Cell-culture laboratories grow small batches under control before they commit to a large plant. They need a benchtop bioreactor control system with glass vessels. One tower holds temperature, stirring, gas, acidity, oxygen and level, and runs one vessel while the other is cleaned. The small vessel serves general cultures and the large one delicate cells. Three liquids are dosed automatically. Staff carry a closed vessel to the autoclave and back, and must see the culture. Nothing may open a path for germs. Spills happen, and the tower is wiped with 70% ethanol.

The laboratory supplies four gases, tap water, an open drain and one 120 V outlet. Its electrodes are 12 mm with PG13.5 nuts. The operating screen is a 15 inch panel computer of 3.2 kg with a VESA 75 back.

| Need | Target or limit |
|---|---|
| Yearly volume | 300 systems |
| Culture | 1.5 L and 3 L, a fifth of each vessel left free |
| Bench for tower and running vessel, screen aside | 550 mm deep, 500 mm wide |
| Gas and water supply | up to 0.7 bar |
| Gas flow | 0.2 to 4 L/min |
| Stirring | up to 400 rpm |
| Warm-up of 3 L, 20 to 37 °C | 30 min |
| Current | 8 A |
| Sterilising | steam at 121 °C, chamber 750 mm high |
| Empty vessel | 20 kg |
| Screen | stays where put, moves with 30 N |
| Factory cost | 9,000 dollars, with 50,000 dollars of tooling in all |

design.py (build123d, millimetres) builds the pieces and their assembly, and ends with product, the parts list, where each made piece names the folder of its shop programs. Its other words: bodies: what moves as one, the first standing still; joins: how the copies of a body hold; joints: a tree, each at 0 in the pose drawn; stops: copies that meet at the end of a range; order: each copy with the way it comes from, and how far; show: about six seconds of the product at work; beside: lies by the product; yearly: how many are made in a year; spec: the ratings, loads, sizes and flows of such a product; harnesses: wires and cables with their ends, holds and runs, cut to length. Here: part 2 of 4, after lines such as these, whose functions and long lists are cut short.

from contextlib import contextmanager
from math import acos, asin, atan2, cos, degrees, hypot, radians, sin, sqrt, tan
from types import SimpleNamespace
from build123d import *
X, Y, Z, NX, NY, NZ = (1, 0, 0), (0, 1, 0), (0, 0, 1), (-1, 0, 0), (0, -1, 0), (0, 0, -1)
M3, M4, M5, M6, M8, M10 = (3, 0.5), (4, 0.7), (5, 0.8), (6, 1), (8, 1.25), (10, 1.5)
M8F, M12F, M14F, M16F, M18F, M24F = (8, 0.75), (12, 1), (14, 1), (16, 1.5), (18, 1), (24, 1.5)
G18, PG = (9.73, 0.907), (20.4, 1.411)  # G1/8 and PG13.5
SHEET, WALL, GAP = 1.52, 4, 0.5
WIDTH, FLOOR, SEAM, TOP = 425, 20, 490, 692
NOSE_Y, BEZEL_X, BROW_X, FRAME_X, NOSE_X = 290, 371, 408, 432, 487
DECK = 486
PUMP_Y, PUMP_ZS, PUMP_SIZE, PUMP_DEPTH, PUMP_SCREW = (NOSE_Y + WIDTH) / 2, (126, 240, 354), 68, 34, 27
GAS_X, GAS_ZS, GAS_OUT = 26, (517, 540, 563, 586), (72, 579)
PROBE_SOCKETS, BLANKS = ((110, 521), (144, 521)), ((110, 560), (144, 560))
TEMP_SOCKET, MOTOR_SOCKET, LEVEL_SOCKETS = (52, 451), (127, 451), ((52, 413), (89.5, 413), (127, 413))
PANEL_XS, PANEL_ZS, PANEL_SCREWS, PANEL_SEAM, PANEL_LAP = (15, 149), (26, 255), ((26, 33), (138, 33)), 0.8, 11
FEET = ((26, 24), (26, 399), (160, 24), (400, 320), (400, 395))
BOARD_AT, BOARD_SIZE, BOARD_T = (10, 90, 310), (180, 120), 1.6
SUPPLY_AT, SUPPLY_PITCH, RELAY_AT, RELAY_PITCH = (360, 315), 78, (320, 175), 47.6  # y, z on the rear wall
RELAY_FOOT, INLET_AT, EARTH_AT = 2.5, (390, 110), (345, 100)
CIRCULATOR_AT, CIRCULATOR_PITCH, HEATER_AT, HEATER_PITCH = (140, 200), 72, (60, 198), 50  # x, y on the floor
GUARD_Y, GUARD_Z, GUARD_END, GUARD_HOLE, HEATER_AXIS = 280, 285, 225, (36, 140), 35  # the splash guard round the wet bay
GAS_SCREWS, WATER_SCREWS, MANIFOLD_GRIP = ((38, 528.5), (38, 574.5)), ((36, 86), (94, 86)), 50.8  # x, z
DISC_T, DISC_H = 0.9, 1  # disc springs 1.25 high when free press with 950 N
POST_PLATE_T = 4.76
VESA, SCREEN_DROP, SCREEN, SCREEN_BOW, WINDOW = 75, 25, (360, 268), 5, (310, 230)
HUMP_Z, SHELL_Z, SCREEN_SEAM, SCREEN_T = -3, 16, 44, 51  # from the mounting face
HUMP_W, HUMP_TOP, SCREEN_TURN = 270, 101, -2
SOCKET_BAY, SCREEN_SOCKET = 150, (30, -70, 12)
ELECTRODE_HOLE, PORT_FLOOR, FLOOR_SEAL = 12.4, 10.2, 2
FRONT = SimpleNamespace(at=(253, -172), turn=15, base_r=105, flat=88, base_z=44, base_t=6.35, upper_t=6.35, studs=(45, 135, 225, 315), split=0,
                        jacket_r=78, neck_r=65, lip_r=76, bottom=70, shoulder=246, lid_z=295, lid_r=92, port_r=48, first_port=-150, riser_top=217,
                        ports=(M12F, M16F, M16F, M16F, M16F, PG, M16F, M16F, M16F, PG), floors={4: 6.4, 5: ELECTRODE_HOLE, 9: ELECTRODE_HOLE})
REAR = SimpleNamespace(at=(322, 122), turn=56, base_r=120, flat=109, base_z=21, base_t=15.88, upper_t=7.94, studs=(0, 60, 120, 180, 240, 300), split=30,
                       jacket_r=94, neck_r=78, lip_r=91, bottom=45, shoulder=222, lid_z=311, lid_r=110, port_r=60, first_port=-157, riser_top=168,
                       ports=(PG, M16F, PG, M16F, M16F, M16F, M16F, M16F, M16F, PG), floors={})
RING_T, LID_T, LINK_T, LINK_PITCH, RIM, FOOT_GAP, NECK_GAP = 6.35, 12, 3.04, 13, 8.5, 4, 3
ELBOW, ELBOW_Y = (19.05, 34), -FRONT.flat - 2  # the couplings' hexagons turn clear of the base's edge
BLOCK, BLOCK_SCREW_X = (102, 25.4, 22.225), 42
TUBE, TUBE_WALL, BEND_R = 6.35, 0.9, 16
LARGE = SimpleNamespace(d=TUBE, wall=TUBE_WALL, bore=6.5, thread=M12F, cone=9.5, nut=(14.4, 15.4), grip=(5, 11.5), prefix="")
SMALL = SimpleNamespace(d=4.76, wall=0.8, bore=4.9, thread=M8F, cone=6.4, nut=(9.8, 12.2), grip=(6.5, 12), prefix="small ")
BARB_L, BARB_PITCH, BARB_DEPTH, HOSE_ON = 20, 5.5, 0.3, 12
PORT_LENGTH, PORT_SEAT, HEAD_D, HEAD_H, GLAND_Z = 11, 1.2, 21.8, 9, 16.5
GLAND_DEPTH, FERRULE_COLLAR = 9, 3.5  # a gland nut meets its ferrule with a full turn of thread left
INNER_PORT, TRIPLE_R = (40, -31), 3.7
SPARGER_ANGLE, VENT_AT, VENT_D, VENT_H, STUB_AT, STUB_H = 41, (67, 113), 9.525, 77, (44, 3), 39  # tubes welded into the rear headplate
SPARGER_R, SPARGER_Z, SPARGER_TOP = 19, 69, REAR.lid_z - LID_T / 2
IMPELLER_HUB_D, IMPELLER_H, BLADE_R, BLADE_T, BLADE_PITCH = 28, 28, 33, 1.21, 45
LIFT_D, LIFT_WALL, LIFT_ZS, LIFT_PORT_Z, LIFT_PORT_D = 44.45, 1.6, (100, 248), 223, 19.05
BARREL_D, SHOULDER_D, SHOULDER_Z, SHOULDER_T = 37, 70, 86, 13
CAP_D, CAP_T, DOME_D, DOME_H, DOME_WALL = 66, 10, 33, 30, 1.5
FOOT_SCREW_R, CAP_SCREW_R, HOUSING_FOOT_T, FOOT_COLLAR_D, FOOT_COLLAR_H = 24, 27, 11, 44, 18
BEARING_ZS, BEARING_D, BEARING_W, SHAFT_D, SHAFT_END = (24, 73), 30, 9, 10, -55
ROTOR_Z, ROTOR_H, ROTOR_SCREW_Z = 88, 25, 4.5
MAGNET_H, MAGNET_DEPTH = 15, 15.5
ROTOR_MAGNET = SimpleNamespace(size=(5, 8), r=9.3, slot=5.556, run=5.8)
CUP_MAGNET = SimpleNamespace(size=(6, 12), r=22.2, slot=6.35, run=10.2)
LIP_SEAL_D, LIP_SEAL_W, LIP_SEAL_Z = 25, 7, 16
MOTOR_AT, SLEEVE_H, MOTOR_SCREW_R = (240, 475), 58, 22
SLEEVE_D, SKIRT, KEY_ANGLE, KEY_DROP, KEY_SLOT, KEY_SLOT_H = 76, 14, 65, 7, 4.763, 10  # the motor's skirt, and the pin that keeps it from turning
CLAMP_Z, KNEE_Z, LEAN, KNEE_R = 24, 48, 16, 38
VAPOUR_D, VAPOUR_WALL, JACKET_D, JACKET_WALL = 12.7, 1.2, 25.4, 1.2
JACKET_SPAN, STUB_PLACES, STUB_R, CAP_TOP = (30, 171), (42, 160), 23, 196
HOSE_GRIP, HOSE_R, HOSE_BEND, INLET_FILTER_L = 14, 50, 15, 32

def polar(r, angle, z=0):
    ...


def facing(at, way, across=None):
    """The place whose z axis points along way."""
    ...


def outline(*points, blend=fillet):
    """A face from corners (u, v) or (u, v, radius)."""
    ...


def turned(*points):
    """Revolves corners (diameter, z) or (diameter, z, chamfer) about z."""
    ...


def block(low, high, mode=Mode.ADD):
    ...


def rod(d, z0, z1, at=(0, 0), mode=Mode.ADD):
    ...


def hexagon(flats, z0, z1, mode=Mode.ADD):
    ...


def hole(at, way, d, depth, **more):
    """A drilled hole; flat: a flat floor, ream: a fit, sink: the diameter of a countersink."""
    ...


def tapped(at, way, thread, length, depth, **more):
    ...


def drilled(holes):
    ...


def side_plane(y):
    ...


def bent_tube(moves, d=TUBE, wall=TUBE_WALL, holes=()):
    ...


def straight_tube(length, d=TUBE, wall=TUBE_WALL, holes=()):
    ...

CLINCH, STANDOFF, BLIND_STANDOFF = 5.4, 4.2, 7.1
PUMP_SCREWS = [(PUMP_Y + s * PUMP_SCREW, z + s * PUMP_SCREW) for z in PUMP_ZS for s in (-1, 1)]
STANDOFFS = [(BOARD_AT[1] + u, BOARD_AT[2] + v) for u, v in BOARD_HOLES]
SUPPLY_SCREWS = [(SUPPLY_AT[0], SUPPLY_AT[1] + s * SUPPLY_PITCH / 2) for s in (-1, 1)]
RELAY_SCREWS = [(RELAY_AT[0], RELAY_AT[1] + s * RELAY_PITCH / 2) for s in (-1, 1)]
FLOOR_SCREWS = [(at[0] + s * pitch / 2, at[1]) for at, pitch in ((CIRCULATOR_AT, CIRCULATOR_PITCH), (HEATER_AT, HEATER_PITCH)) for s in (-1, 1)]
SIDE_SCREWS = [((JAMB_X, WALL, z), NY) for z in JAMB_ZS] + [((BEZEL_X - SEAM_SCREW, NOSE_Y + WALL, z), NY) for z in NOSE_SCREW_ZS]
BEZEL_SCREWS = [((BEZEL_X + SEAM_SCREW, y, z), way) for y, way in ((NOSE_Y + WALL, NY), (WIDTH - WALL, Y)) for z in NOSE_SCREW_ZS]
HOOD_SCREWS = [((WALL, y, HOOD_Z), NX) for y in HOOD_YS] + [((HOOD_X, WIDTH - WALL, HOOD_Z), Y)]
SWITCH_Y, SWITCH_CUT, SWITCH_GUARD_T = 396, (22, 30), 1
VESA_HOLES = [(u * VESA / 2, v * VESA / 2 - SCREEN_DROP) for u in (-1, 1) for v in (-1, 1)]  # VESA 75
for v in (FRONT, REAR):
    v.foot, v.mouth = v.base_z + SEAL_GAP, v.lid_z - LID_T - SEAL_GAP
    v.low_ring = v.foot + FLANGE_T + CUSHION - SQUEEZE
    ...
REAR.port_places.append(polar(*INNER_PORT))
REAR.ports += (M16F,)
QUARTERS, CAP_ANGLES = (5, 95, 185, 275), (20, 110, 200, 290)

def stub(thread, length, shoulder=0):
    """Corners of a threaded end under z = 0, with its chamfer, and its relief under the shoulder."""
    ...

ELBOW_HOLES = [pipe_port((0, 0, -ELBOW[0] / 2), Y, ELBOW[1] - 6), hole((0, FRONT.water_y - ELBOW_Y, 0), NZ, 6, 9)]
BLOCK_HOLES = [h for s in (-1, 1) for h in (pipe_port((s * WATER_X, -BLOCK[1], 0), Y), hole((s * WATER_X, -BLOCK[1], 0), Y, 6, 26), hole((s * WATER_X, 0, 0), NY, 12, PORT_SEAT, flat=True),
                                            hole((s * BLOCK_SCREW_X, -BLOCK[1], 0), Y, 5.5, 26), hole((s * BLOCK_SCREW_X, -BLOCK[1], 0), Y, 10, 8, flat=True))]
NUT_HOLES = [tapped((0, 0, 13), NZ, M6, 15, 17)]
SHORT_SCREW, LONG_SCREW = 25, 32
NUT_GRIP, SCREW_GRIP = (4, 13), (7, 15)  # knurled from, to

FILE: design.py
def make_base_foot():
    height = REAR.base_z - REAR.base_t
    with BuildPart() as foot:
        turned((0, -7), *stub(M6, 7), (14, 0), (14, height, 1), (0, height))
    return foot.part


def make_water_elbow():
    with BuildPart() as elbow:
        block((-ELBOW[0] / 2, 0, -ELBOW[0]), (ELBOW[0] / 2, ELBOW[1], 0))
        drilled(ELBOW_HOLES)
    return elbow.part


def make_coupling_block():
    with BuildPart() as bar:
        Box(*BLOCK, align=(Align.CENTER, Align.MAX, Align.CENTER))
        drilled(BLOCK_HOLES)
    return bar.part


def make_thumb_nut():
    low, top = NUT_GRIP
    with BuildPart() as nut:
        turned((0, 0), (12, 0, 0.3), (12, low), (21, low, 0.6), (21, top, 0.6), (16, top), (16, top - 0.8), (0, top - 0.8))
        drilled(NUT_HOLES)
    return nut.part


def thumb_screw(length):
    low, top = SCREW_GRIP
    with BuildPart() as screw:
        turned((0, -length), (6, -length, 0.7), (6, 0), (12, 0), (12, low), (21.5, low, 0.6), (21.5, top, 0.8), (0, top))
    return screw.part


def make_short_thumb_screw():
    return thumb_screw(SHORT_SCREW)


def make_long_thumb_screw():
    return thumb_screw(LONG_SCREW)


# ---- Magnetic drive ----

def spanner_hole(d, z, angle=90):
    return [hole(polar(d / 2, angle, z), polar(-1, angle), 4, 3)]  # for a pin spanner DIN 1810 B


SPIGOT, CAP_SPIGOT = 11, SHOULDER_Z - BEARING_ZS[1] - BEARING_W - 0.1
HUB_D, CUP_DEPTH, ROTOR_LID_T = 19.05, 21, 0.91
SHOULDER_HOLES = [*(hole(polar(CAP_SCREW_R, a, SHOULDER_Z), NZ, 4.5, SHOULDER_T + 1) for a in CAP_ANGLES),
                  hole(polar(SHOULDER_D / 2, KEY_ANGLE, SHOULDER_Z - KEY_DROP), polar(-1, KEY_ANGLE), 3.97, 8, ream=True)]
FLANGED_HOLES = SHOULDER_HOLES + [hole(polar(FOOT_SCREW_R, a), Z, 5.5, HOUSING_FOOT_T + 1) for a in QUARTERS]
SCREWED_HOLES = SHOULDER_HOLES + spanner_hole(42, 68, KEY_ANGLE)
CAP_HOLES = [tapped(polar(CAP_SCREW_R, a), Z, M4, CAP_T + 1.5, CAP_T + 3) for a in CAP_ANGLES]
SHAFT_FLATS = [(SHAFT_D / 2 - 0.5, SHAFT_END + 12, SHAFT_END + 22), (3.5, ROTOR_Z + 1, ROTOR_Z + 11)]  # height over the axis, from, to
SHAFT_COLLAR, SHAFT_TOP = 14.287, ROTOR_Z + 15
HUB_SCREW_Z, HUB_DEPTH = SHAFT_END + 17, 25
MAGNET_ANGLES = (45, 135, 225, 315)
ROTOR_HOLES = [hole((0, 0, 0), Z, 8, SHAFT_TOP - ROTOR_Z + 1.5, ream=True), tapped((13.5, 0, ROTOR_SCREW_Z), NX, M4, 11, 12.5)]  # the bore is blind
CUP_HOLES = [tapped((10, 0, 31), NX, M4, 7.5, 9)]
SLEEVE_HOLES = [*(hole(polar(MOTOR_SCREW_R, a, SLEEVE_H), NZ, 4.5, 6) for a in MAGNET_ANGLES), hole((SLEEVE_D / 2, 0, CAP_T + 32), NX, 5, 7)]
STIRRER_H = FRONT.lid_z + SHAFT_END + HUB_DEPTH - 82
STIRRER_HOLES = [tapped((HUB_D / 2, 0, -8), NX, M4, 6, 7.5)]
HUB_BORE = [hole((0, 0, 0), NZ, SHAFT_D, HUB_DEPTH + 1, ream=True)]
LIFT_HUB_H = REAR.lid_z + SHAFT_END + HUB_DEPTH - LIFT_ZS[1]
LIFT_ANGLES = (60, 180, 300)
LIFT_HOLES = [hole(polar(LIFT_D / 2, a, LIFT_PORT_Z - LIFT_ZS[0]), polar(-1, a), LIFT_PORT_D, 6) for a in LIFT_ANGLES]
LIFT_PORT_R, LIFT_PORT_LENGTH, LIFT_MITRE, LIFT_SPIGOT = 18, 28, 25, LIFT_D - 2 * LIFT_WALL - 0.15
# The front impeller is set anywhere between the shaft's screw and its stop ring; heights from the top of the stirrer shaft
STOP_RING_Z, STOP_RING_H, IMPELLER_Z = 17 - STIRRER_H, 3, -10 - IMPELLER_H
IMPELLER_DROP = IMPELLER_Z - STOP_RING_Z - STOP_RING_H
IMPELLER_BORE, BLADE_TANG = 19.2, (3.6, 2)
KEYWAY_W, KEYWAY_DEPTH, KEYWAY_RUN, KEYWAY_Z = 4.763, 1.5, IMPELLER_DROP + 2, IMPELLER_Z + (IMPELLER_H - IMPELLER_DROP) / 2  # the impeller's set screw runs in it
IMPELLER_HOLES = [tapped((IMPELLER_HUB_D / 2, 0, IMPELLER_H / 2), NX, M4, 6, 7.5), *(hole(polar(IMPELLER_HUB_D / 2, a, IMPELLER_H / 2), polar(-1, a), 4, 2.3) for a in LIFT_ANGLES)]


def housing(foot, holes):
    """The lip seal, which keeps the culture and the bearings apart, and both bearings go in from above; the cap's O-ring lies at the mouth."""
    under = SHOULDER_Z - SHOULDER_T
    with BuildPart() as body:
        turned((16, -SPIGOT), *foot, (BARREL_D, 63), (42, 63), (42, under), (SHOULDER_D, under), (SHOULDER_D, SHOULDER_Z, 0.5), (35, SHOULDER_Z), (35, SHOULDER_Z - 1.6),
               (BEARING_D, SHOULDER_Z - 1.6), (BEARING_D, BEARING_ZS[0]), (LIP_SEAL_D, BEARING_ZS[0]), (LIP_SEAL_D, LIP_SEAL_Z), (16, LIP_SEAL_Z))
        drilled(holes)
    return body.part


def make_flanged_housing():
    return housing([(23.9, -SPIGOT, 0.8), (23.9, 0), (58.5, 0), (58.5, HOUSING_FOOT_T), (BARREL_D, HOUSING_FOOT_T)], FLANGED_HOLES)


def make_screwed_housing():
    return housing([*stub(M24F, SPIGOT), (FOOT_COLLAR_D, 0, 0.5), (FOOT_COLLAR_D, FOOT_COLLAR_H, 1.5), (BARREL_D, FOOT_COLLAR_H)], SCREWED_HOLES)


def make_housing_cap():
    with BuildPart() as cap:  # its spigot keeps the upper bearing down
        turned((0, DOME_H - DOME_WALL), (28, DOME_H - DOME_WALL), (28, -CAP_SPIGOT), (29.9, -CAP_SPIGOT), (29.9, 0), (CAP_D, 0, 0.5), (CAP_D, CAP_T, 1), (DOME_D, CAP_T, 1), (DOME_D, DOME_H, 0.6), (0, DOME_H))
        drilled(CAP_HOLES)
    return cap.part


def make_drive_shaft():
    low, high = BEARING_ZS[0] + BEARING_W, BEARING_ZS[1]
    with BuildPart() as shaft:
        turned((0, SHAFT_END + 2.6), (3, SHAFT_END), (SHAFT_D - 0.05, SHAFT_END, 0.8), (SHAFT_D - 0.05, BEARING_ZS[0] - 2), (SHAFT_D + 0.01, BEARING_ZS[0] - 1), (SHAFT_D + 0.01, low), (SHAFT_COLLAR, low), (SHAFT_COLLAR, high),
               (SHAFT_D + 0.01, high), (SHAFT_D + 0.01, ROTOR_Z, 0.3), (7.96, ROTOR_Z), (7.96, SHAFT_TOP, 0.5), (0, SHAFT_TOP))
        for height, z0, z1 in SHAFT_FLATS:
            block((height, -5, z0), (8, 5, z1), Mode.SUBTRACT)
    return shaft.part


def make_bearing_spacer():
    length = BEARING_ZS[1] - BEARING_ZS[0] - BEARING_W
    with BuildPart() as spacer:  # between the outer rings
        turned((25.4, 0), (BEARING_D - 0.2, 0, 0.3), (BEARING_D - 0.2, length, 0.3), (25.4, length))
    return spacer.part


def magnet_slots(magnet, z, depth):
    with BuildSketch(Plane.XY.offset(z)) as slots, PolarLocations(magnet.r, 4, MAGNET_ANGLES[0]):
        SlotCenterToCenter(magnet.run, magnet.slot, rotation=90)
    extrude(slots.sketch, depth, mode=Mode.SUBTRACT)


def make_magnet_rotor():
    with BuildPart() as rotor:
        turned((0, 0), (27, 0, 0.3), (27, ROTOR_H), (25.8, ROTOR_H), (25.8, ROTOR_H - 1), (0, ROTOR_H - 1))
        magnet_slots(ROTOR_MAGNET, ROTOR_H - 1, -MAGNET_DEPTH)
        drilled(ROTOR_HOLES)
    return rotor.part


def make_rotor_lid():
    with BuildPart() as lid:  # laser-welded over the bonded magnets, so that only steel meets the culture
        rod(25.6, 0, ROTOR_LID_T)
    return lid.part


def make_stirrer_shaft():
    with BuildPart() as shaft:
        turned((0, -STIRRER_H), (HUB_D, -STIRRER_H, 0.8), (HUB_D, 0, 0.8), (0, 0))
        with BuildSketch(Plane.YZ.offset(HUB_D / 2)), Locations((0, KEYWAY_Z)):
            SlotCenterToCenter(KEYWAY_RUN, KEYWAY_W, rotation=90)
        extrude(amount=-KEYWAY_DEPTH, mode=Mode.SUBTRACT)
        drilled(HUB_BORE + STIRRER_HOLES)
    return shaft.part


def make_stop_ring():
    with BuildPart() as collar:
        turned((IMPELLER_BORE, 0), (23.5, 0, 0.8), (23.5, STOP_RING_H, 0.8), (IMPELLER_BORE, STOP_RING_H))
    return collar.part


def make_impeller_hub():
    with BuildPart() as hub:
        turned((IMPELLER_BORE, 0), (IMPELLER_HUB_D, 0, 0.8), (IMPELLER_HUB_D, IMPELLER_H, 0.8), (IMPELLER_BORE, IMPELLER_H))
        drilled(IMPELLER_HOLES)
    return hub.part


def make_impeller_blade():
    root, (tang_w, tang_l) = IMPELLER_HUB_D / 2, BLADE_TANG
    half = [(root - tang_l, tang_w / 2), (root, tang_w / 2), (root - 0.8, 9), (BLADE_R, 24, 11)]
    with BuildPart() as blade:  # its hollow root lies aslant on the hub, and its tang places it for welding
        extrude(outline(*[(x, -y, *r) for x, y, *r in half], *half[::-1]), BLADE_T / 2, both=True)
    return blade.part


def make_lift_hub():
    with BuildPart() as hub:
        turned((0, -LIFT_HUB_H - 2), (LIFT_SPIGOT, -LIFT_HUB_H - 2, 0.3), (LIFT_SPIGOT, -LIFT_HUB_H), (LIFT_D, -LIFT_HUB_H), (LIFT_D, 3 - LIFT_HUB_H, 0.5), (HUB_D, 3 - LIFT_HUB_H), (HUB_D, 0, 0.8), (0, 0))
        drilled(HUB_BORE + STIRRER_HOLES)
    return hub.part


def make_lift_tube():
    return straight_tube(LIFT_ZS[1] - LIFT_ZS[0], LIFT_D, LIFT_WALL, LIFT_HOLES)


def make_lift_port():
    with BuildPart() as port:  # the slanted mouth trails, and draws the culture up the lift tube
        add(straight_tube(LIFT_PORT_LENGTH + 8, LIFT_PORT_D, TUBE_WALL))
        split(bisect_by=Plane(Pos(0, 0, LIFT_PORT_LENGTH) * Rot(0, -LIFT_MITRE, 0)), keep=Keep.BOTTOM)
    return port.part


def make_motor_sleeve():
    bore, room = SHOULDER_D + 0.6, CAP_D + 1.5
    with BuildPart() as sleeve:  # its skirt drops over the housing's shoulder, with the slot on the pin
        turned((bore + 2.5, -SKIRT), (SLEEVE_D, -SKIRT, 0.5), (SLEEVE_D, SLEEVE_H, 2), (25.1, SLEEVE_H), (25.1, SLEEVE_H - 5), (room, SLEEVE_H - 5), (room, 0), (bore, 0), (bore, 3 - SKIRT))
        with Locations((0, 0, -SKIRT)), PolarLocations(SLEEVE_D / 2, 1, KEY_ANGLE):
            Box(10, KEY_SLOT, 2 * KEY_SLOT_H, mode=Mode.SUBTRACT)
        drilled(SLEEVE_HOLES)
    return sleeve.part


def make_drive_cup():
    with BuildPart() as cup:  # carries the driving magnets round the cap's dome
        turned((DOME_D + 3, 0), (59.5, 0, 0.5), (59.5, 25, 1), (20, 25), (20, 37, 0.5), (8, 37), (8, CUP_DEPTH), (DOME_D + 3, CUP_DEPTH))
        magnet_slots(CUP_MAGNET, 0, MAGNET_DEPTH)
        drilled(CUP_HOLES)
    return cup.part


# ---- Port fittings and tubes ----

GLAND_FLATS, WELL_FLATS = 12.7, 22.225
ADDITION_TUBE, LEVEL_D, LEVEL_BORE = (3.2, 0.6), 3.9, 3.8
SLEEVE_WALL = (SMALL.d - LEVEL_BORE) / 2
TRIPLE_HOLES = [hole(polar(TRIPLE_R, a, HEAD_H), NZ, 3.3, HEAD_H + PORT_LENGTH + 1) for a in LIFT_ANGLES]
ADAPTER_FLOOR, BLIND_PLUG_H, SEPTUM_Z, SEPTUM_T, SEPTUM_BORE = 9, 9, 11, 3, 11
BLIND_PLUG_THREAD = (2.3, 7.5)  # from, to, above its sealing face
PROBE_HOLES = [tapped((0, 0, 24), NZ, PG, 12.8, 24 - ADAPTER_FLOOR, flat=True), *spanner_hole(27, 4.5)]  # PG13.5 port for a 12 mm electrode
INOCULATION_HOLES, PLUG_KEY, PLUG_KEY_DEPTH = spanner_hole(26, 7), 6, 5
SEAL_DEPTH, FLOOR_THREAD = PORT_FLOOR - FLOOR_SEAL, 6.4
PLUG_HOLES = [hole((0, 0, HEAD_H), NZ, PLUG_KEY, PLUG_KEY_DEPTH + 2.5)]
BLIND_PLUG_HOLES = [hole((0, 0, BLIND_PLUG_H), NZ, PLUG_KEY, PLUG_KEY_DEPTH + 2.5)]
HARVEST_LENGTH, SHORT_HARVEST_LENGTH, WELL_LENGTH, ADDITION_LENGTH, LEVEL_LENGTH, SLEEVE_LENGTH = 280, 240, 170, 100, 125, 70
STUB_LENGTH, VENT_LENGTH, VENT_FILTER_L, BLANK_LENGTH = STUB_H + 30, VENT_H + LID_T, 50, 35
VENT_WALL, VENT_SEAT, VENT_FILTER_HEAD = 1.2, 17, 12
VENT_HOLES = [hole((0, 0, VENT_LENGTH), NZ, 7.7, VENT_SEAT, ream=True)]  # the filter's head is pressed in, down to the shoulder
DIP_TUBE = [("FEED", 242), ("BEND", 90, BEND_R), ("FEED", 8)]
ELBOW_TUBE = [("FEED", 72), ("BEND", 90, 8), ("FEED", 3)]
SPARGE_TUBE = [("FEED", 272), ("BEND", 45, BEND_R), ("FEED", 13)]
FEED_TUBE = [("FEED", 70), ("BEND", 60, 20), ("FEED", 11)]
STEEP_TUBE = [("FEED", 70), ("BEND", 35, 20), ("FEED", 14)]
SPARGER_NECK = [("FEED", 78), ("BEND", 75, BEND_R), ("FEED", 10)]
SAMPLE_TUBE = [("FEED", 260), ("BEND", 85, BEND_R), ("FEED", 15), ("TURN", 180), ("BEND", 85, BEND_R), ("FEED", 10)]
SAMPLE_HOSE = [("FEED", 25), ("BEND", 5, 150), ("FEED", 40)]
INLET_HOSE = [("FEED", 17), ("BEND", 180, 14), ("FEED", 20), ("TURN", 220), ("BEND", 50, 15), ("FEED", 6), ("TURN", 220), ("BEND", 45, 15), ("FEED", 11)]
SPARGER_LEG = 10
SPARGER_SPAN = hypot(BEND_R + SPARGER_R, SPARGER_LEG)
SPARGER_SWING = 90 - degrees(asin(BEND_R / SPARGER_SPAN) + asin(SPARGER_LEG / SPARGER_SPAN))
SPARGER = [("FEED", SPARGER_TOP - SPARGER_Z - BEND_R), ("BEND", 90, BEND_R), ("FEED", REAR.port_r - BEND_R - sqrt(SPARGER_SPAN ** 2 - BEND_R ** 2)),
           ("TURN", 90), ("BEND", SPARGER_SWING, BEND_R), ("FEED", SPARGER_LEG), ("TURN", 180), ("BEND", 185, SPARGER_R), ("FEED", SPARGER_LEG)]
SPARGER_HOLES = [hole(tuple(Vector(REAR.port_r, 0) + polar(SPARGER_R, a, SPARGER_TOP - SPARGER_Z + TUBE / 2)), NZ, 1, 1.5) for a in range(-40, 41, 20)]


def adapter(thread, head, size):
    """A port plug with a gland on top, whose cone closes the ferrule on the tube."""
    d, pitch = size.thread
    root = round(d - 1.4 * pitch, 1)
    with BuildPart() as body:
        turned((size.bore, -PORT_LENGTH), *stub(thread, PORT_LENGTH), (head, 0, 0.3), (head, HEAD_H, 0.6), (root, HEAD_H), (root, HEAD_H + 2), (d, HEAD_H + 2),
               (d, GLAND_Z, 0.7 * pitch), (size.cone, GLAND_Z), (size.bore, GLAND_Z - size.cone + size.bore))
    return body.part


def make_tube_adapter():
    return adapter(M16F, HEAD_D, LARGE)


def make_small_tube_adapter():
    return adapter(M16F, HEAD_D, SMALL)


def make_level_adapter():
    return adapter(M12F, 17, SMALL)


def ferrule(size):
    bore, nose = round(size.d - 0.08, 2), round(0.73 * (size.cone - size.bore), 1)
    with BuildPart() as cone:
        turned((bore, -nose), (size.cone - nose, -nose), (size.cone, 0), (size.cone, FERRULE_COLLAR), (bore, FERRULE_COLLAR))
    return cone.part


def make_ferrule():
    return ferrule(LARGE)


def make_small_ferrule():
    return ferrule(SMALL)


def gland_holes(size):
    return [tapped((0, 0, 0), Z, size.thread, 7.5, GLAND_DEPTH, flat=True)]


def gland_nut(size):
    (neck, head), (low, top) = size.nut, size.grip
    with BuildPart() as nut:
        turned((size.bore, 0), (neck, 0), (neck, low), (head, low), (head, top, 0.8), (size.bore, top))
        drilled(gland_holes(size))
    return nut.part


def make_gland_nut():
    return gland_nut(LARGE)


def make_small_gland_nut():
    return gland_nut(SMALL)


def make_hex_gland_nut():
    top = SMALL.grip[1]
    with BuildPart() as nut:
        turned((SMALL.bore, 0), (14.7, 0, 1), (14.7, 9.5, 1), (12, 9.5), (12, top, 0.6), (SMALL.bore, top))
        hexagon(GLAND_FLATS, 0, top, Mode.INTERSECT)
        drilled(gland_holes(SMALL))
    return nut.part


def plug(thread, head, holes=()):
    with BuildPart() as body:
        turned((0, -PORT_LENGTH), *stub(thread, PORT_LENGTH), (head, 0, 0.3), (head, HEAD_H, 0.8), (0, HEAD_H))
        if holes:
            drilled(holes)
    return body.part


def port_plug_blank():
    with BuildPart() as body:
        turned((0, -LID_T), (12, -LID_T, 0.5), (12, -SEAL_DEPTH), (18, -SEAL_DEPTH), (18, -FLOOR_THREAD), *stub(PG, FLOOR_THREAD, 2), (HEAD_D, 2), (HEAD_D, HEAD_H, 0.8), (0, HEAD_H))
        drilled(PLUG_HOLES)
    return body.part


def blind_plug_blank():
    low, top = BLIND_PLUG_THREAD
    with BuildPart() as body:  # sunk in the empty probe adapter, it seals on the floor until an electrode is fitted
        turned((0, -6), (12, -6, 0.5), (12, 0), (18, 0), (18, low), (PG[0], low, 1), (PG[0], top), (18, top), (18, BLIND_PLUG_H, 0.5), (0, BLIND_PLUG_H))
        drilled(BLIND_PLUG_HOLES)
    return body.part


def keyed(blank, top):
    with BuildPart() as body:
        add(blank)
        hexagon(PLUG_KEY + 0.1, top - PLUG_KEY_DEPTH, top, Mode.SUBTRACT)
    return body.part


def make_port_plug():
    return keyed(port_plug_blank(), HEAD_H)


def make_blind_plug():
    return keyed(blind_plug_blank(), BLIND_PLUG_H)


def make_port_cap():
    return plug(PG, 27)


def make_triple_inlet():
    return plug(M16F, HEAD_D, TRIPLE_HOLES)


def make_probe_adapter():
    with BuildPart() as body:
        turned((ELECTRODE_HOLE, -PORT_LENGTH), *stub(PG, PORT_LENGTH), (27, 0, 0.3), (27, 24, 0.3), (24.5, 24), (24.5, 24 - PORT_SEAT), (ELECTRODE_HOLE, 24 - PORT_SEAT))
        drilled(PROBE_HOLES)
    return body.part


def make_inoculation_port():
    ledge = [(14, SEPTUM_Z + SEPTUM_T), (SEPTUM_BORE, SEPTUM_Z + SEPTUM_T), (SEPTUM_BORE, SEPTUM_Z), (14, SEPTUM_Z)]  # the septum snaps over it
    with BuildPart() as body:
        turned((14, -PORT_LENGTH), *stub(PG, PORT_LENGTH), (26, 0, 0.3), (26, 14, 0.8), (16.6, 14), (16.6, 16), (18, 16), (18, 27, 0.7), (14, 27), *ledge)
        drilled(INOCULATION_HOLES)
    return body.part


def make_thermowell_head():
    with BuildPart() as head:
        turned((6.4, -PORT_LENGTH), *stub(M16F, PORT_LENGTH), (HEAD_D, 0, 0.3), (HEAD_D, 18), (25.7, 18, 1.7), (25.7, 33, 1.7), (12, 33), (12, 52, 0.5), (5, 52), (5, 0), (6.4, 0))
        hexagon(WELL_FLATS, -PORT_LENGTH, 52, Mode.INTERSECT)
    return head.part


def make_thermowell_tube():
    return straight_tube(WELL_LENGTH)


def make_tube_end():
    with BuildPart() as end:  # closes thermowell and sparger
        turned((0, -1), (4.4, -1), (4.4, 0), (TUBE, 0), (TUBE, 2, 0.8), (0, 2))
    return end.part


def barbed_tube(length, size):
    """Two barbs are turned on its upper end."""
    d, root, bore = size.d, size.d - 2 * BARB_DEPTH, size.d - 2 * size.wall
    barbs = [p for z in (-2 * BARB_PITCH, -BARB_PITCH) for p in ((d, z - 3.5), (root, z - 1.1), (root, z), (d, z))]
    with BuildPart() as tube:
        turned((bore, -length), (d, -length), *barbs, (d, -3), (root, 0), (bore, 0))
    return tube.part


def make_harvest_tube():
    return barbed_tube(HARVEST_LENGTH, LARGE)


def make_short_harvest_tube():
    return barbed_tube(SHORT_HARVEST_LENGTH, SMALL)


def make_addition_stub():
    return barbed_tube(STUB_LENGTH, LARGE)


def make_hose_barb():
    return barbed_tube(BARB_L, LARGE)


def make_small_hose_barb():
    return barbed_tube(BARB_L, SMALL)


def make_vent_tube():
    return straight_tube(VENT_LENGTH, VENT_D, VENT_WALL, VENT_HOLES)


def make_addition_tube():
    return straight_tube(ADDITION_LENGTH, *ADDITION_TUBE)


def make_dip_tube():
    return bent_tube(DIP_TUBE, SMALL.d, SMALL.wall)


def make_elbow_tube():
    return bent_tube(ELBOW_TUBE, SMALL.d, SMALL.wall)


def make_sparge_tube():
    return bent_tube(SPARGE_TUBE, SMALL.d, SMALL.wall)


def make_steep_tube():
    return bent_tube(STEEP_TUBE)


def make_sparger_neck():
    return bent_tube(SPARGER_NECK)


def make_feed_tube():
    return bent_tube(FEED_TUBE)


def make_sample_tube():
    return bent_tube(SAMPLE_TUBE)


def make_sparger():
    return bent_tube(SPARGER, holes=SPARGER_HOLES)


def make_blanking_rod():
    with BuildPart() as blank:  # shuts a spare gland
        rod(TUBE, 0, BLANK_LENGTH)
    return blank.part


def make_level_rod():
    with BuildPart() as probe:
        rod(LEVEL_D, 0, LEVEL_LENGTH)
    return probe.part


def make_level_sleeve():
    return straight_tube(SLEEVE_LENGTH, SMALL.d, SLEEVE_WALL)  # insulates the rod from the gland nut down


def make_level_grip():
    with BuildPart() as grip:
        grooves = [p for z in (4, 9.5) for p in ((12.7, z), (11, z), (11, z + 1.5), (12.7, z + 1.5))]
        turned((LEVEL_BORE, 0), (12.7, 0, 0.8), *grooves, (12.7, 15, 0.8), (LEVEL_BORE, 15))
    return grip.part


# ---- Exhaust condenser ----

KNEE = KNEE_R * tan(radians(LEAN / 2))
VAPOUR_TUBE = [("FEED", KNEE_Z - CLAMP_Z - GAP - KNEE), ("BEND", LEAN, KNEE_R), ("FEED", CAP_TOP - 4.6 - KNEE)]
JACKET_HOLES = [hole((JACKET_D / 2, 0, s - JACKET_SPAN[0]), NX, 9, 3) for s in STUB_PLACES]
JACKET_SPIGOT = JACKET_D - 2 * JACKET_WALL - 0.1
CONDENSER_CAP_H = 18
CONDENSER_HEAD_H = CAP_TOP - 4.6 - JACKET_SPAN[1]
CONDENSER_THREAD_TOP = CONDENSER_HEAD_H - 3.5
CONDENSER_CAP_HOLES = [tapped((0, 0, -CONDENSER_CAP_H), Z, M24F, 12, 15, flat=True)]
STUB_HOLES = [tapped((0, 0, 0), NZ, G18, 7.5, 9, flat=True)]
BEAD_D, BEAD_R, BEAD_DEPTH = 20.2, 1.6, 0.8
EXHAUST_HOSE = [("FEED", HOSE_GRIP), ("BEND", HOSE_BEND, HOSE_R), ("FEED", HOSE_GRIP)]


def make_exhaust_neck():
    bore = VAPOUR_D - 2 * VAPOUR_WALL
    with BuildPart() as neck:  # screws into any M16 port, so that the condenser serves either vessel
        turned((bore, -PORT_LENGTH), *stub(M16F, PORT_LENGTH), (HEAD_D, 0, 0.3), (HEAD_D, HEAD_H, 0.6), (VAPOUR_D, HEAD_H), (VAPOUR_D, CLAMP_Z - GAP), (bore, CLAMP_Z - GAP))
    return neck.part


def clamp_flange_blank():
    with BuildPart() as disc:  # tri-clamp 25
        turned((12.8, 0), (25, 0), (25, -3.6), (15, -3.6 - 5 * tan(radians(20))), (15, -9), (12.8, -9))
    return disc.part


def make_clamp_flange():
    with BuildPart() as disc:
        add(clamp_flange_blank())
        with Locations((0, 0, BEAD_R - BEAD_DEPTH)):
            Torus(BEAD_D / 2, BEAD_R, mode=Mode.SUBTRACT)
    return disc.part


def make_vapour_tube():
    return bent_tube(VAPOUR_TUBE, VAPOUR_D, VAPOUR_WALL)


def make_condenser_jacket():
    return straight_tube(JACKET_SPAN[1] - JACKET_SPAN[0], JACKET_D, JACKET_WALL, JACKET_HOLES)


def make_condenser_foot():
    with BuildPart() as foot:
        turned((12.8, -4), (27, -4, 1), (27, 0), (JACKET_SPIGOT, 0), (JACKET_SPIGOT, 2, 0.3), (12.8, 2))
    return foot.part


def make_condenser_head():
    top, stop = CONDENSER_HEAD_H, CAP_TOP - CONDENSER_CAP_H - JACKET_SPAN[1]  # the cap lands on the shoulder with its O-ring squeezed a fifth
    with BuildPart() as head:
        turned((12.8, -2), (JACKET_SPIGOT, -2, 0.3), (JACKET_SPIGOT, 0), (JACKET_D, 0), (JACKET_D, stop), (21.9, stop), (21.9, 9), (24, 9), (24, CONDENSER_THREAD_TOP - 1),
               (22, CONDENSER_THREAD_TOP), (22, top), (12.8, top))
    return head.part


def make_condenser_cap():
    with BuildPart() as cap:  # its barb takes a hose of 8 bore
        turned((6, -CONDENSER_CAP_H), (29, -CONDENSER_CAP_H, 0.5), (29, 0, 0.8), (8, 0), (8, 7), (9.2, 7), (9.2, 8), (7.6, 13), (6, 13))
        drilled(CONDENSER_CAP_HOLES)
    return cap.part


def make_water_stub():
    with BuildPart() as boss:
        turned((5, -11.5), (8.9, -11.5), (8.9, JACKET_D / 2 - STUB_R), (14, JACKET_D / 2 - STUB_R, 1), (14, 0, 0.4), (5, 0))
        drilled(STUB_HOLES)
    return boss.part



def stack(*steps, bore=0):
    """Cylinders (diameter, from, to) along z; a negative diameter is a hexagon across flats."""
    with BuildPart() as part:
        for d, z0, z1 in steps:
            rod(d, z0, z1) if d > 0 else hexagon(-d, z0, z1)
        if bore:
            Hole(bore / 2, 400)
    return part.part


def screw(d, length, head, height, key=0):
    with BuildPart() as body:
        add(stack((d, -length, 0), (head, 0, height)))
        if key:
            hexagon(key, height / 2, height, Mode.SUBTRACT)
    return body.part


def cross_recess(size, z):
    with Locations((0, 0, z)), PolarLocations(0, 2, angular_range=180):
        Box(size, 0.9, size - 0.2, mode=Mode.SUBTRACT)


def make_pan_screw():
    with BuildPart() as pan:
        add(screw(4, 8, 8, 3.1))
        fillet(pan.edges().sort_by(Axis.Z)[-1], 1.5)
        cross_recess(4.2, 3.1)
    return pan.part


def make_countersunk_screw():
    with BuildPart() as sunk:
        turned((0, -8), (3, -8), (3, -1.86), (6.72, 0), (0, 0))
        cross_recess(3, 0)
    return sunk.part


def make_disc_spring():
    with BuildPart() as disc:
        turned((8.2, DISC_H - DISC_T), (16, 0), (16, DISC_T), (8.2, DISC_H))
    return disc.part


def make_blind_standoff():
    with BuildPart() as standoff:  # its head sinks flush, and the sheet flows into the groove under it
        turned((0, 0), (BLIND_STANDOFF, 0), (BLIND_STANDOFF, 12), (4, 12), (4, 5), (0, 5))
    return standoff.part


def make_lip_seal():
    with BuildPart() as seal:  # the lip faces the culture
        turned((23, 0), (LIP_SEAL_D + 0.08, 0), (LIP_SEAL_D + 0.08, LIP_SEAL_W), (13, LIP_SEAL_W), (SHAFT_D - 0.3, 2), (SHAFT_D + 1, 1.5), (14, 5.5), (23, 5.5))
    return seal.part


def block_magnet(magnet):
    return Pos(0, 0, MAGNET_H / 2) * Box(*magnet.size, MAGNET_H)


def make_hose_tie():
    with BuildPart() as strap:
        add(stack((10.3, 0, 2.5), bore=8.3))
        block((4.6, -2.2, -0.9), (8.4, 2.2, 3.4))
    return strap.part


def o_ring(bore, cord):
    return Torus((bore + cord) / 2, cord / 2)


def coupling(*tail):
    """A thumb-latch water coupling."""
    with BuildPart() as body:
        add(stack(*tail, (-17, 0, 5), (15, 5, 9), (18.5, 9, 20), bore=4.5))
        with BuildSketch(Plane.XY.offset(18)):
            RectangleRounded(13, 24, 4)
        extrude(amount=1)
        block((-5.5, 10.5, 9), (5.5, 11.7, 19))
        rod(8, 6, 18, mode=Mode.SUBTRACT)
        rod(7, 18, 19, mode=Mode.SUBTRACT)
        rod(10.5, 19, 20, mode=Mode.SUBTRACT)
    return body.part


def make_elbow_plug():
    with BuildPart() as elbow:
        add(stack((7.9, 7, 17.9), (6.8, 17.9, 19.1), (10, 19.1, 21)))
        block((-6.5, -7, 21), (6.5, 7, 34))
        add(facing((0, -7, 28), NY) * stack((-10, 0, 4), (8, 4, 6), (-9, 6, 12)))
        drilled([hole((0, 0, 7), Z, 4.5, 22), hole((0, -19, 28), Y, 4, 19)])
    return elbow.part


def gas_fitting(*tail):
    with BuildPart() as body:
        add(stack(*tail, (-19, 0, 4), (15, 4, 8), (11.5, 8, 11), bore=4))
        rod(TUBE, 0, 11, mode=Mode.SUBTRACT)
    return body.part


def make_gas_outlet():
    with BuildPart() as elbow:
        add(gas_fitting((12, -13, 0)))
        rod(11, -21, -13)
        add(facing((0, 0, 5), NY) * stack((9, 6, 26)))  # the relief valve hangs outside, so that no gas gathers in the tower
        drilled([hole((0, 0, -13), NZ, 4, 4), hole((6, 0, -16.5), NX, 4, 7)])
    return elbow.part


def make_tie_mount():
    with BuildPart() as mount:
        block((-9.5, -9.5, 0), (9.5, 9.5, 1.5))
        block((-4.5, -2.5, 0), (4.5, 2.5, 5))
        block((-2.5, -3, 1.5), (2.5, 3, 3.5), Mode.SUBTRACT)
    return mount.part


def make_signal_socket():
    with BuildPart() as body:
        add(stack((12, -13, 0), (-17, 0, 3), (12, 3, 12)))
        rod(10, 6, 12, mode=Mode.SUBTRACT)
        for at in [(0, 0)] + [polar(3, a)[:2] for a in MAGNET_ANGLES]:
            rod(1, 6, 11, at)
    return body.part


def make_motor_socket():
    with BuildPart() as body:  # female, as it carries 24 V
        turned((0, -13), (20, -13), (20, 0), (27, 0), (27, 3), (20, 3), (20, 12), (18, 12), (18, 4), (16, 4), (16, 11), (0, 11))
        with Locations((0, 0, 11)):
            for r, count in ((2, 3), (5.5, 8)):
                with PolarLocations(r, count):
                    Hole(0.7, 7)
    return body.part

def make_motor_plug():
    with BuildPart() as elbow:  # angled, so that its cable runs along the tower's side
        add(stack((-26, 0, 14), (24, 14, 40)))
        add(facing((0, 0, 27), X) * stack((20, 0, 20), (-22, 20, 30), (11, 30, 40)))
    return elbow.part


def make_pump():
    with BuildPart() as pump:
        with BuildSketch():
            RectangleRounded(PUMP_SIZE, PUMP_SIZE, 4)
        extrude(amount=PUMP_DEPTH)
        rod(40, -72, 0)
        rod(48, 16, PUMP_DEPTH, mode=Mode.SUBTRACT)
        rod(6.1, 0, 16, mode=Mode.SUBTRACT)
        for s in (-1, 1):
            block((-PUMP_SIZE / 2, s * 17 - 3, 22), (-10, s * 17 + 3, PUMP_DEPTH), Mode.SUBTRACT)
            block((-PUMP_SIZE / 2, s * 21.5 - 1.5, PUMP_DEPTH), (-31, s * 21.5 + 1.5, PUMP_DEPTH + 7))
            rod(4.5, 0, PUMP_DEPTH, (s * PUMP_SCREW, s * PUMP_SCREW), Mode.SUBTRACT)
            rod(7, PUMP_DEPTH, PUMP_DEPTH + 2, (-s * PUMP_SCREW, s * PUMP_SCREW))
        with BuildSketch(Plane.XY.offset(PUMP_DEPTH)), Locations((14, -40)):  # the track's release lever
            SlotOverall(42, 7, rotation=-42)
        extrude(amount=4)
    return pump.part


def make_pump_rotor():
    with BuildPart() as rotor:
        add(stack((6, 0, 17), (36, 17, 20), (10, 20, 33)))
        for a in LIFT_ANGLES:
            rod(12, 19, 32, polar(15.5, a)[:2])
    return rotor.part


def make_mains_switch():
    w, h = SWITCH_CUT
    with BuildPart() as switch:
        block((0.1 - w / 2, 0.1 - h / 2, -20), (w / 2 - 0.1, h / 2 - 0.1, 0))
        block((-4, -h / 2 - 0.5, -WALL - SWITCH_GUARD_T - 2), (4, h / 2 + 0.5, -WALL - SWITCH_GUARD_T - 0.2))
        block((-w / 2 - 4, -h / 2 - 9, 0), (w / 2 + 4, h / 2 + 9, 1.5))
        extrude(Plane.YZ * outline((-h / 2, 1.5), (h / 2, 1.5), (h / 2, 4), (0, 4), (2 - h / 2, 9, 1)), w / 2 - 1, both=True)
    return switch.part


def make_switch_guard():
    w, h = SWITCH_CUT
    with BuildPart() as guard:  # lies under the switch's flange, with a cheek on each side of the rocker
        extrude(Plane.YZ * outline((-h / 2 - 10, 0), (h / 2 + 10, 0), (h / 2 + 7, 13, 4), (-h / 2 - 7, 13, 4)), w / 2 + 6, both=True)
        block((-w / 2 - 4.2, -h, SWITCH_GUARD_T), (w / 2 + 4.2, h, 13), Mode.SUBTRACT)
        Box(w, h, 3 * SWITCH_GUARD_T, mode=Mode.SUBTRACT)
    return guard.part


def make_mains_inlet():
    with BuildPart() as inlet:  # C14
        block((-13.9, -15.9, -24), (13.9, 15.9, 0))
        block((-14.5, -4, -SHEET - 2), (14.5, 4, -SHEET - 0.1))
        block((-16, -18, 0), (16, 18, 3))
        block((-12, -4, -14), (12, 13, 3), Mode.SUBTRACT)
        for u, v, top in ((-7, 2, -1), (7, 2, -1), (0, 6, 2)):
            block((u - 1, v - 2, -14), (u + 1, v + 2, top))
    return inlet.part


def cased_unit(size, screws, d=4):
    with BuildPart() as case:
        Box(*size, align=(Align.CENTER, Align.CENTER, Align.MIN))
        for at in screws:
            rod(d, 0, 8, at, Mode.SUBTRACT)
    return case.part


def footed_unit(pitch, axis, ports, *steps):
    """A round water unit that lies along y on a foot, with push-in ports."""
    with BuildPart() as unit:
        add(cased_unit((pitch + 10, 30, 7), [(-pitch / 2, 0), (pitch / 2, 0)]))
        block((-8, -15, 0), (8, 15, axis))
        add(facing((0, 0, axis), Y) * stack(*steps))
        for tip, way in ports:
            add(facing(tip, way) * stack((10, -20, 0), bore=4))
    return unit.part


CIRCULATOR_PORTS, HEATER_PORTS = (((0, -55, 33), NY), ((0, -25, 75), Z)), [((0, y, HEATER_AXIS + 31), Z) for y in (50, -60)]
HEATER_END = 100  # its terminal end passes through the splash guard


def screen_section(z, inset):
    """The screen's outline, whose lower edge is bowed."""
    u, v = SCREEN[0] / 2 - inset, SCREEN[1] / 2 - inset
    with BuildSketch(Plane.XY.offset(z)) as section:
        with BuildLine():
            Polyline((u, -v), (u, v), (-u, v), (-u, -v))
            ThreePointArc((-u, -v), (0, -v - SCREEN_BOW), (u, -v))
        make_face()
        fillet(section.vertices(), 6 + inset / 2)
    return section.sketch


def screen_hump():
    """Its flanks rise from the shell in a cove; its crowned back ends in a step at the top, and runs out at the bottom."""
    low = 10 - SCREEN[1] / 2
    with BuildPart() as hump:
        for z, flare in ((HUMP_Z - 1, 0), (4, 1), (12, 4), (SHELL_Z + 1, 10), (SHELL_Z + 4, 17)):
            with BuildSketch(Plane.XY.offset(z)), Locations((0, (HUMP_TOP + flare + low) / 2)):
                RectangleRounded(HUMP_W + 2 * flare, HUMP_TOP + flare - low, 14 + flare)
        loft()
        with BuildSketch(Plane.YZ):
            with BuildLine():
                pad = Line((-50, HUMP_Z), (50, HUMP_Z))
                top = TangentArc(pad @ 1, (HUMP_TOP + 20, 3), tangent=(1, 0))
                tail = Spline(pad @ 0, (-99, 3), (low + 1, SHELL_Z + 5), tangents=((-1, 0), (-1, 1.1)))
                Polyline(top @ 1, (HUMP_TOP + 20, SHELL_Z + 5), tail @ 1)
            make_face()
        extrude(amount=SCREEN[0], both=True, mode=Mode.INTERSECT)
    return hump.part


def make_touch_screen():
    shell = [screen_section(z, inset) for z, inset in ((SHELL_Z, 27), (19, 16), (23, 7.5), (28, 3), (35, 0.8), (SCREEN_SEAM - 0.6, 0))]
    bezel = [screen_section(z, inset) for z, inset in ((SCREEN_SEAM - 0.6, 0), (SCREEN_SEAM, 0.8), (SCREEN_SEAM + 0.6, 0), (SCREEN_T, 0))]
    with BuildPart() as screen:
        loft(bezel, ruled=True)
        for s in (-1, 1):  # the bezel falls back toward its upper and lower edge
            split(bisect_by=Plane((0, s * (SCREEN[1] / 2 - 10), SCREEN_T), z_dir=(0, s * 0.4, 1)), keep=Keep.BOTTOM)
        loft(shell)
        add(screen_hump())
        with Locations((0, 1, SCREEN_T)):
            Box(*WINDOW, 6, mode=Mode.SUBTRACT)
        with Locations((0, 70, HUMP_Z)), GridLocations(8, 0, 28, 1):  # vents
            Box(3, 26, 8, mode=Mode.SUBTRACT)
        with BuildSketch():  # the mounting plate lies sunk in the hump
            RectangleRounded(VESA + 20, VESA + 20, 8)
        extrude(amount=HUMP_Z, mode=Mode.SUBTRACT)
        block((-SOCKET_BAY / 2, -SCREEN[1], 0), (SOCKET_BAY / 2, SCREEN_SOCKET[1], 24), Mode.SUBTRACT)
        for u, v in VESA_HOLES:
            rod(4, 0, 10, (u, v + SCREEN_DROP), Mode.SUBTRACT)
    return screen.part


def make_motor():
    with BuildPart() as motor:
        add(stack((25, -2, 0), (62, 0, 85), (50, 85, 105)))
        rod(8.1, -2, 20, mode=Mode.SUBTRACT)
        for a in MAGNET_ANGLES:
            rod(4, 0, 8, polar(MOTOR_SCREW_R, a)[:2], Mode.SUBTRACT)
    return motor.part


def make_motor_shaft():
    with BuildPart() as shaft:
        rod(8, -25, 20)
        block((3.5, -4, -25), (4, 4, -8), Mode.SUBTRACT)
    return shaft.part


def make_heater_relay():
    with BuildPart() as relay:
        Box(45, 58, 23, align=(Align.CENTER, Align.CENTER, Align.MIN))
        with GridLocations(0, RELAY_PITCH, 1, 2):
            Hole(4.5 / 2, 30)
        for y in (-30, 17):
            block((-7, y, RELAY_FOOT), (7, y + 13, 23), Mode.SUBTRACT)
    return relay.part


def make_probe():
    with BuildPart() as probe:  # electrode 12; its PG13.5 nut turns by itself and presses the collar onto the O-ring
        add(stack((12, -160, 22), (18, -SEAL_DEPTH, -FLOOR_THREAD), (15, 22, 29), (22, 29, 62)))
        add(facing((0, 0, 52), X) * stack((17, 0, 14), (20, 14, 35), (13, 35, 42)))
    return probe.part


def clamp_jaw(side):
    back = GAP + 3.6
    with BuildPart() as clamp:
        turned((18, -7.5), (37, -7.5, 2), (37, 7.5, 2), (18, 7.5), (18, back + 3.5 * tan(radians(20))), (27, back - tan(radians(20))),
               (27, tan(radians(20)) - back), (18, -back - 3.5 * tan(radians(20))))
        block((-3, -20.5, -5), (3, -16, 5))
        for x in (-6, 2):
            block((x, 16, -6), (x + 4, 27, 6))
        add(facing((0, 22, 0), X) * stack((6, -8, 10), (11, 10, 20)))
        with BuildSketch(side_plane(22)):  # wing nut
            add(outline((16, -5), (27, -13, 3), (37, -12, 3), (39, 0), (37, 12, 3), (27, 13, 3), (16, 5)))
            with Locations((30, 0)):
                Circle(6, mode=Mode.SUBTRACT)
        extrude(amount=3, both=True)
        split(bisect_by=Plane.YZ, keep=side)
    return clamp.part


def make_inlet_filter():
    with BuildPart() as disc:
        turned((3.2, -10), (4.5, -10), (4.5, 0), (6, 0), (7, 11), (12, 12), (42, 14), (42, 13), (50, 13, 0.8), (50, 19, 0.8), (42, 19), (42, 18), (12, 20), (TUBE, 21),
               (TUBE, INLET_FILTER_L), (3.2, INLET_FILTER_L))
    return disc.part


def make_vent_filter():
    return stack((6, 0, VENT_FILTER_L - VENT_FILTER_HEAD), (7.9, VENT_FILTER_L - VENT_FILTER_HEAD, VENT_FILTER_L), bore=4)


def make_sparge_tip():
    with BuildPart() as tip:
        turned((SMALL.d - 0.08, -8), (10, -8, 1.5), (10, 13, 2.5), (3.2, 13), (3.2, 0), (SMALL.d - 0.08, 0))
    return tip.part


def make_exhaust_filter():
    with BuildPart() as capsule:
        turned((5, -13), (7.6, -13), (9.2, -8), (9.2, -7), (8, -7), (8, 0), (14, 0), (14, 2), (49, 2, 4), (49, 32), (52, 32), (52, 46, 5), (10, 48), (8, 55), (9.2, 55), (7, 65), (5, 65))
        add(facing((-21, 0, 12), (-1, 0, 0.3)) * stack((9, 0, 9), (6, 9, 18)))
    return capsule.part


# ---- Places of all copies, in the order of assembly ----

PLACES, JOINS, ORDER = {}, [], []
BENCHES = [ORDER]


def way_of(place, local=Z):
    return [round(c, 6) for c in (place * Pos(local)).position - place.position]


def fit(name, *places, way=Z, travel=30, join=None, to=(), **how):
    """Puts copies in place, each coming along its own way, and joins them to the copies in to. Gives their names."""
    known, steps, names = PLACES.setdefault(name, []), {}, []
    for place in places or [Location()]:
        known.append(place)
        names.append(f"{name}-{len(known)}")
        steps.setdefault(tuple(way_of(place, way)), []).append(names[-1])
    BENCHES[-1] += [{"put": some, **(how or {"from": start, "travel": travel})} for start, some in steps.items()]
    JOINS.extend([copy, other, join] for copy, other in zip(names, to * len(names)))
    return names


@contextmanager
def group(name, way=Z, travel=60, **how):
    """What is fitted inside is built aside first."""
    BENCHES.append([])
    yield
    ORDER.append({"group": name, "steps": BENCHES.pop()})
    BENCHES[-1].append({"put": ["@" + name], **(how or {"from": way, "travel": travel})})


def fit_unit(fixed, moving, place, **how):
    """A bought unit with a moving part goes in as one."""
    pair = fit(fixed, place, **how) + fit(moving, place, **how)
    BENCHES[-1][-2:] = [{**BENCHES[-1][-1], "put": pair}]
    return pair


def clinch(sheet, *screws):
    fit("Clinch nut", *[facing(Vector(at) - SHEET * Vector(out), tuple(-Vector(out))) for at, out in screws], travel=4, join="press", to=sheet)


def panel_mount(name, y, places, nut="Panel nut"):
    fit(name, *[facing((x, y, z), NY) for x, z in places])
    fit(nut, *[facing((x, y + SHEET, z), Y) for x, z in places])


def fit_couplings(outlet, inlet):
    """An outlet has no valve, so that no jacket is shut while it is heated or autoclaved."""
    return fit("Outlet coupling", outlet) + fit("Water coupling", inlet)


def cover_screws(screws):
    fit("Pan screw", *[facing(Vector(at) + (WALL - 1.5) * Vector(out), out) for at, out in screws], travel=12)


def set_screw(place, r, z, name="Set screw", length=4):
    return fit(name, place * facing((r + length, 0, z), X), travel=40)


PAN, DECK_TOP, DRY_WAY = FLOOR + SHEET, DECK + SHEET, [(GUARD_END + 25, 0, 0), (0, -400, 0)]
with group("chassis"):
    pan = fit("Floor pan")
    clinch(pan, SIDE_SCREWS[0], *[((*at, FLOOR), NZ) for at in FEET])
    cabinet = fit("Cabinet", way=NX, travel=450, join="weld", to=pan)
    backing = fit("Coupling plate", way=X, travel=200, join="weld", to=cabinet)
    JOINS.append([*backing, *pan, "weld"])
    clinch(backing, *[((x, SHEET, z), NY) for x, z in PANEL_SCREWS])
    fit("Blind standoff", *[facing((x, SHEET, z), Y) for x, z in WATER_SCREWS], way=NZ, join="press", to=backing)
    fit("Standoff", *[facing((0, *at), X) for at in STANDOFFS], way=NZ, join="press", to=cabinet)
    fit("Clinch stud", facing((0, *EARTH_AT), X), way=NZ, join="press", to=cabinet)
    JOINS.append([*fit("Splash guard", way=X, travel=450, join="weld", to=cabinet), *pan, "weld"])
    frame = fit("Nose frame", way=X, travel=100, join="weld", to=pan)
    clinch(frame, *SIDE_SCREWS[2:], *BEZEL_SCREWS, *[((FRAME_X, *at), X) for at in PUMP_SCREWS])
    with group("deck"):
        deck = fit("Deck", join="weld", to=cabinet)
        fit("Post plate", Pos(0, 0, DECK - POST_PLATE_T), way=NZ, join="weld", to=deck)
        clinch(deck, SIDE_SCREWS[1], *HOOD_SCREWS)
        fit("Blind standoff", *[facing((x, WALL, z), Y) for x, z in GAS_SCREWS], way=NZ, join="press", to=deck)
    JOINS.append([*deck, *frame, "weld"])
    fit("Rubber foot", *[Pos(*at, FLOOR) for at in FEET], way=NZ)
    fit("Grommet", Pos(*GUARD_HOLE, GUARD_Z - SHEET), facing((HEATER_AT[0], GUARD_Y, PAN + HEATER_AXIS), NY), travel=8)
    fit("Heater", Pos(*HEATER_AT, PAN), path=[(0, -30, 0), (300, 0, 0)])
    fit("Circulator", Pos(*CIRCULATOR_AT, PAN), path=[(0, -30, 0), (300, 0, 0)])
    fit("Pan screw", *[facing((*at, FLOOR), NZ) for at in FLOOR_SCREWS])

fit("Lock washer", facing((SHEET, *EARTH_AT), X))
fit("Nut", facing((SHEET + 2.1, *EARTH_AT), X))
fit("Mains inlet", facing((0, *INLET_AT), NX, NY), join="snap", to=cabinet)
fit("Power supply", facing((SHEET, *SUPPLY_AT), X, NZ), path=DRY_WAY)
fit("Heater relay", facing((SHEET, *RELAY_AT), X), path=DRY_WAY)
fit("Supply screw", *[facing((0, *at), NX) for at in SUPPLY_SCREWS])  # the supply's case takes 3 of screw at most
fit("Pan screw", *[facing((0, *at), NX) for at in RELAY_SCREWS])
fit("Nut", *[facing((SHEET + RELAY_FOOT, *at), X) for at in RELAY_SCREWS])
fit("Control board", facing(BOARD_AT, X))
fit("Board screw", *[facing((BOARD_AT[0] + BOARD_T, *at), X) for at in STANDOFFS])
panel_mount("Signal socket", 0, LEVEL_SOCKETS)
panel_mount("Signal socket", WALL, PROBE_SOCKETS[:1])
panel_mount("Sensor socket", 0, [TEMP_SOCKET])
panel_mount("Sensor socket", WALL, PROBE_SOCKETS[1:])
panel_mount("Motor socket", 0, [MOTOR_SOCKET], "Socket nut")
panel_mount("Gas outlet", WALL, [GAS_OUT])
fit("Blanking plug", *[facing((x, WALL, z), NY) for x, z in BLANKS], join="snap", to=deck)
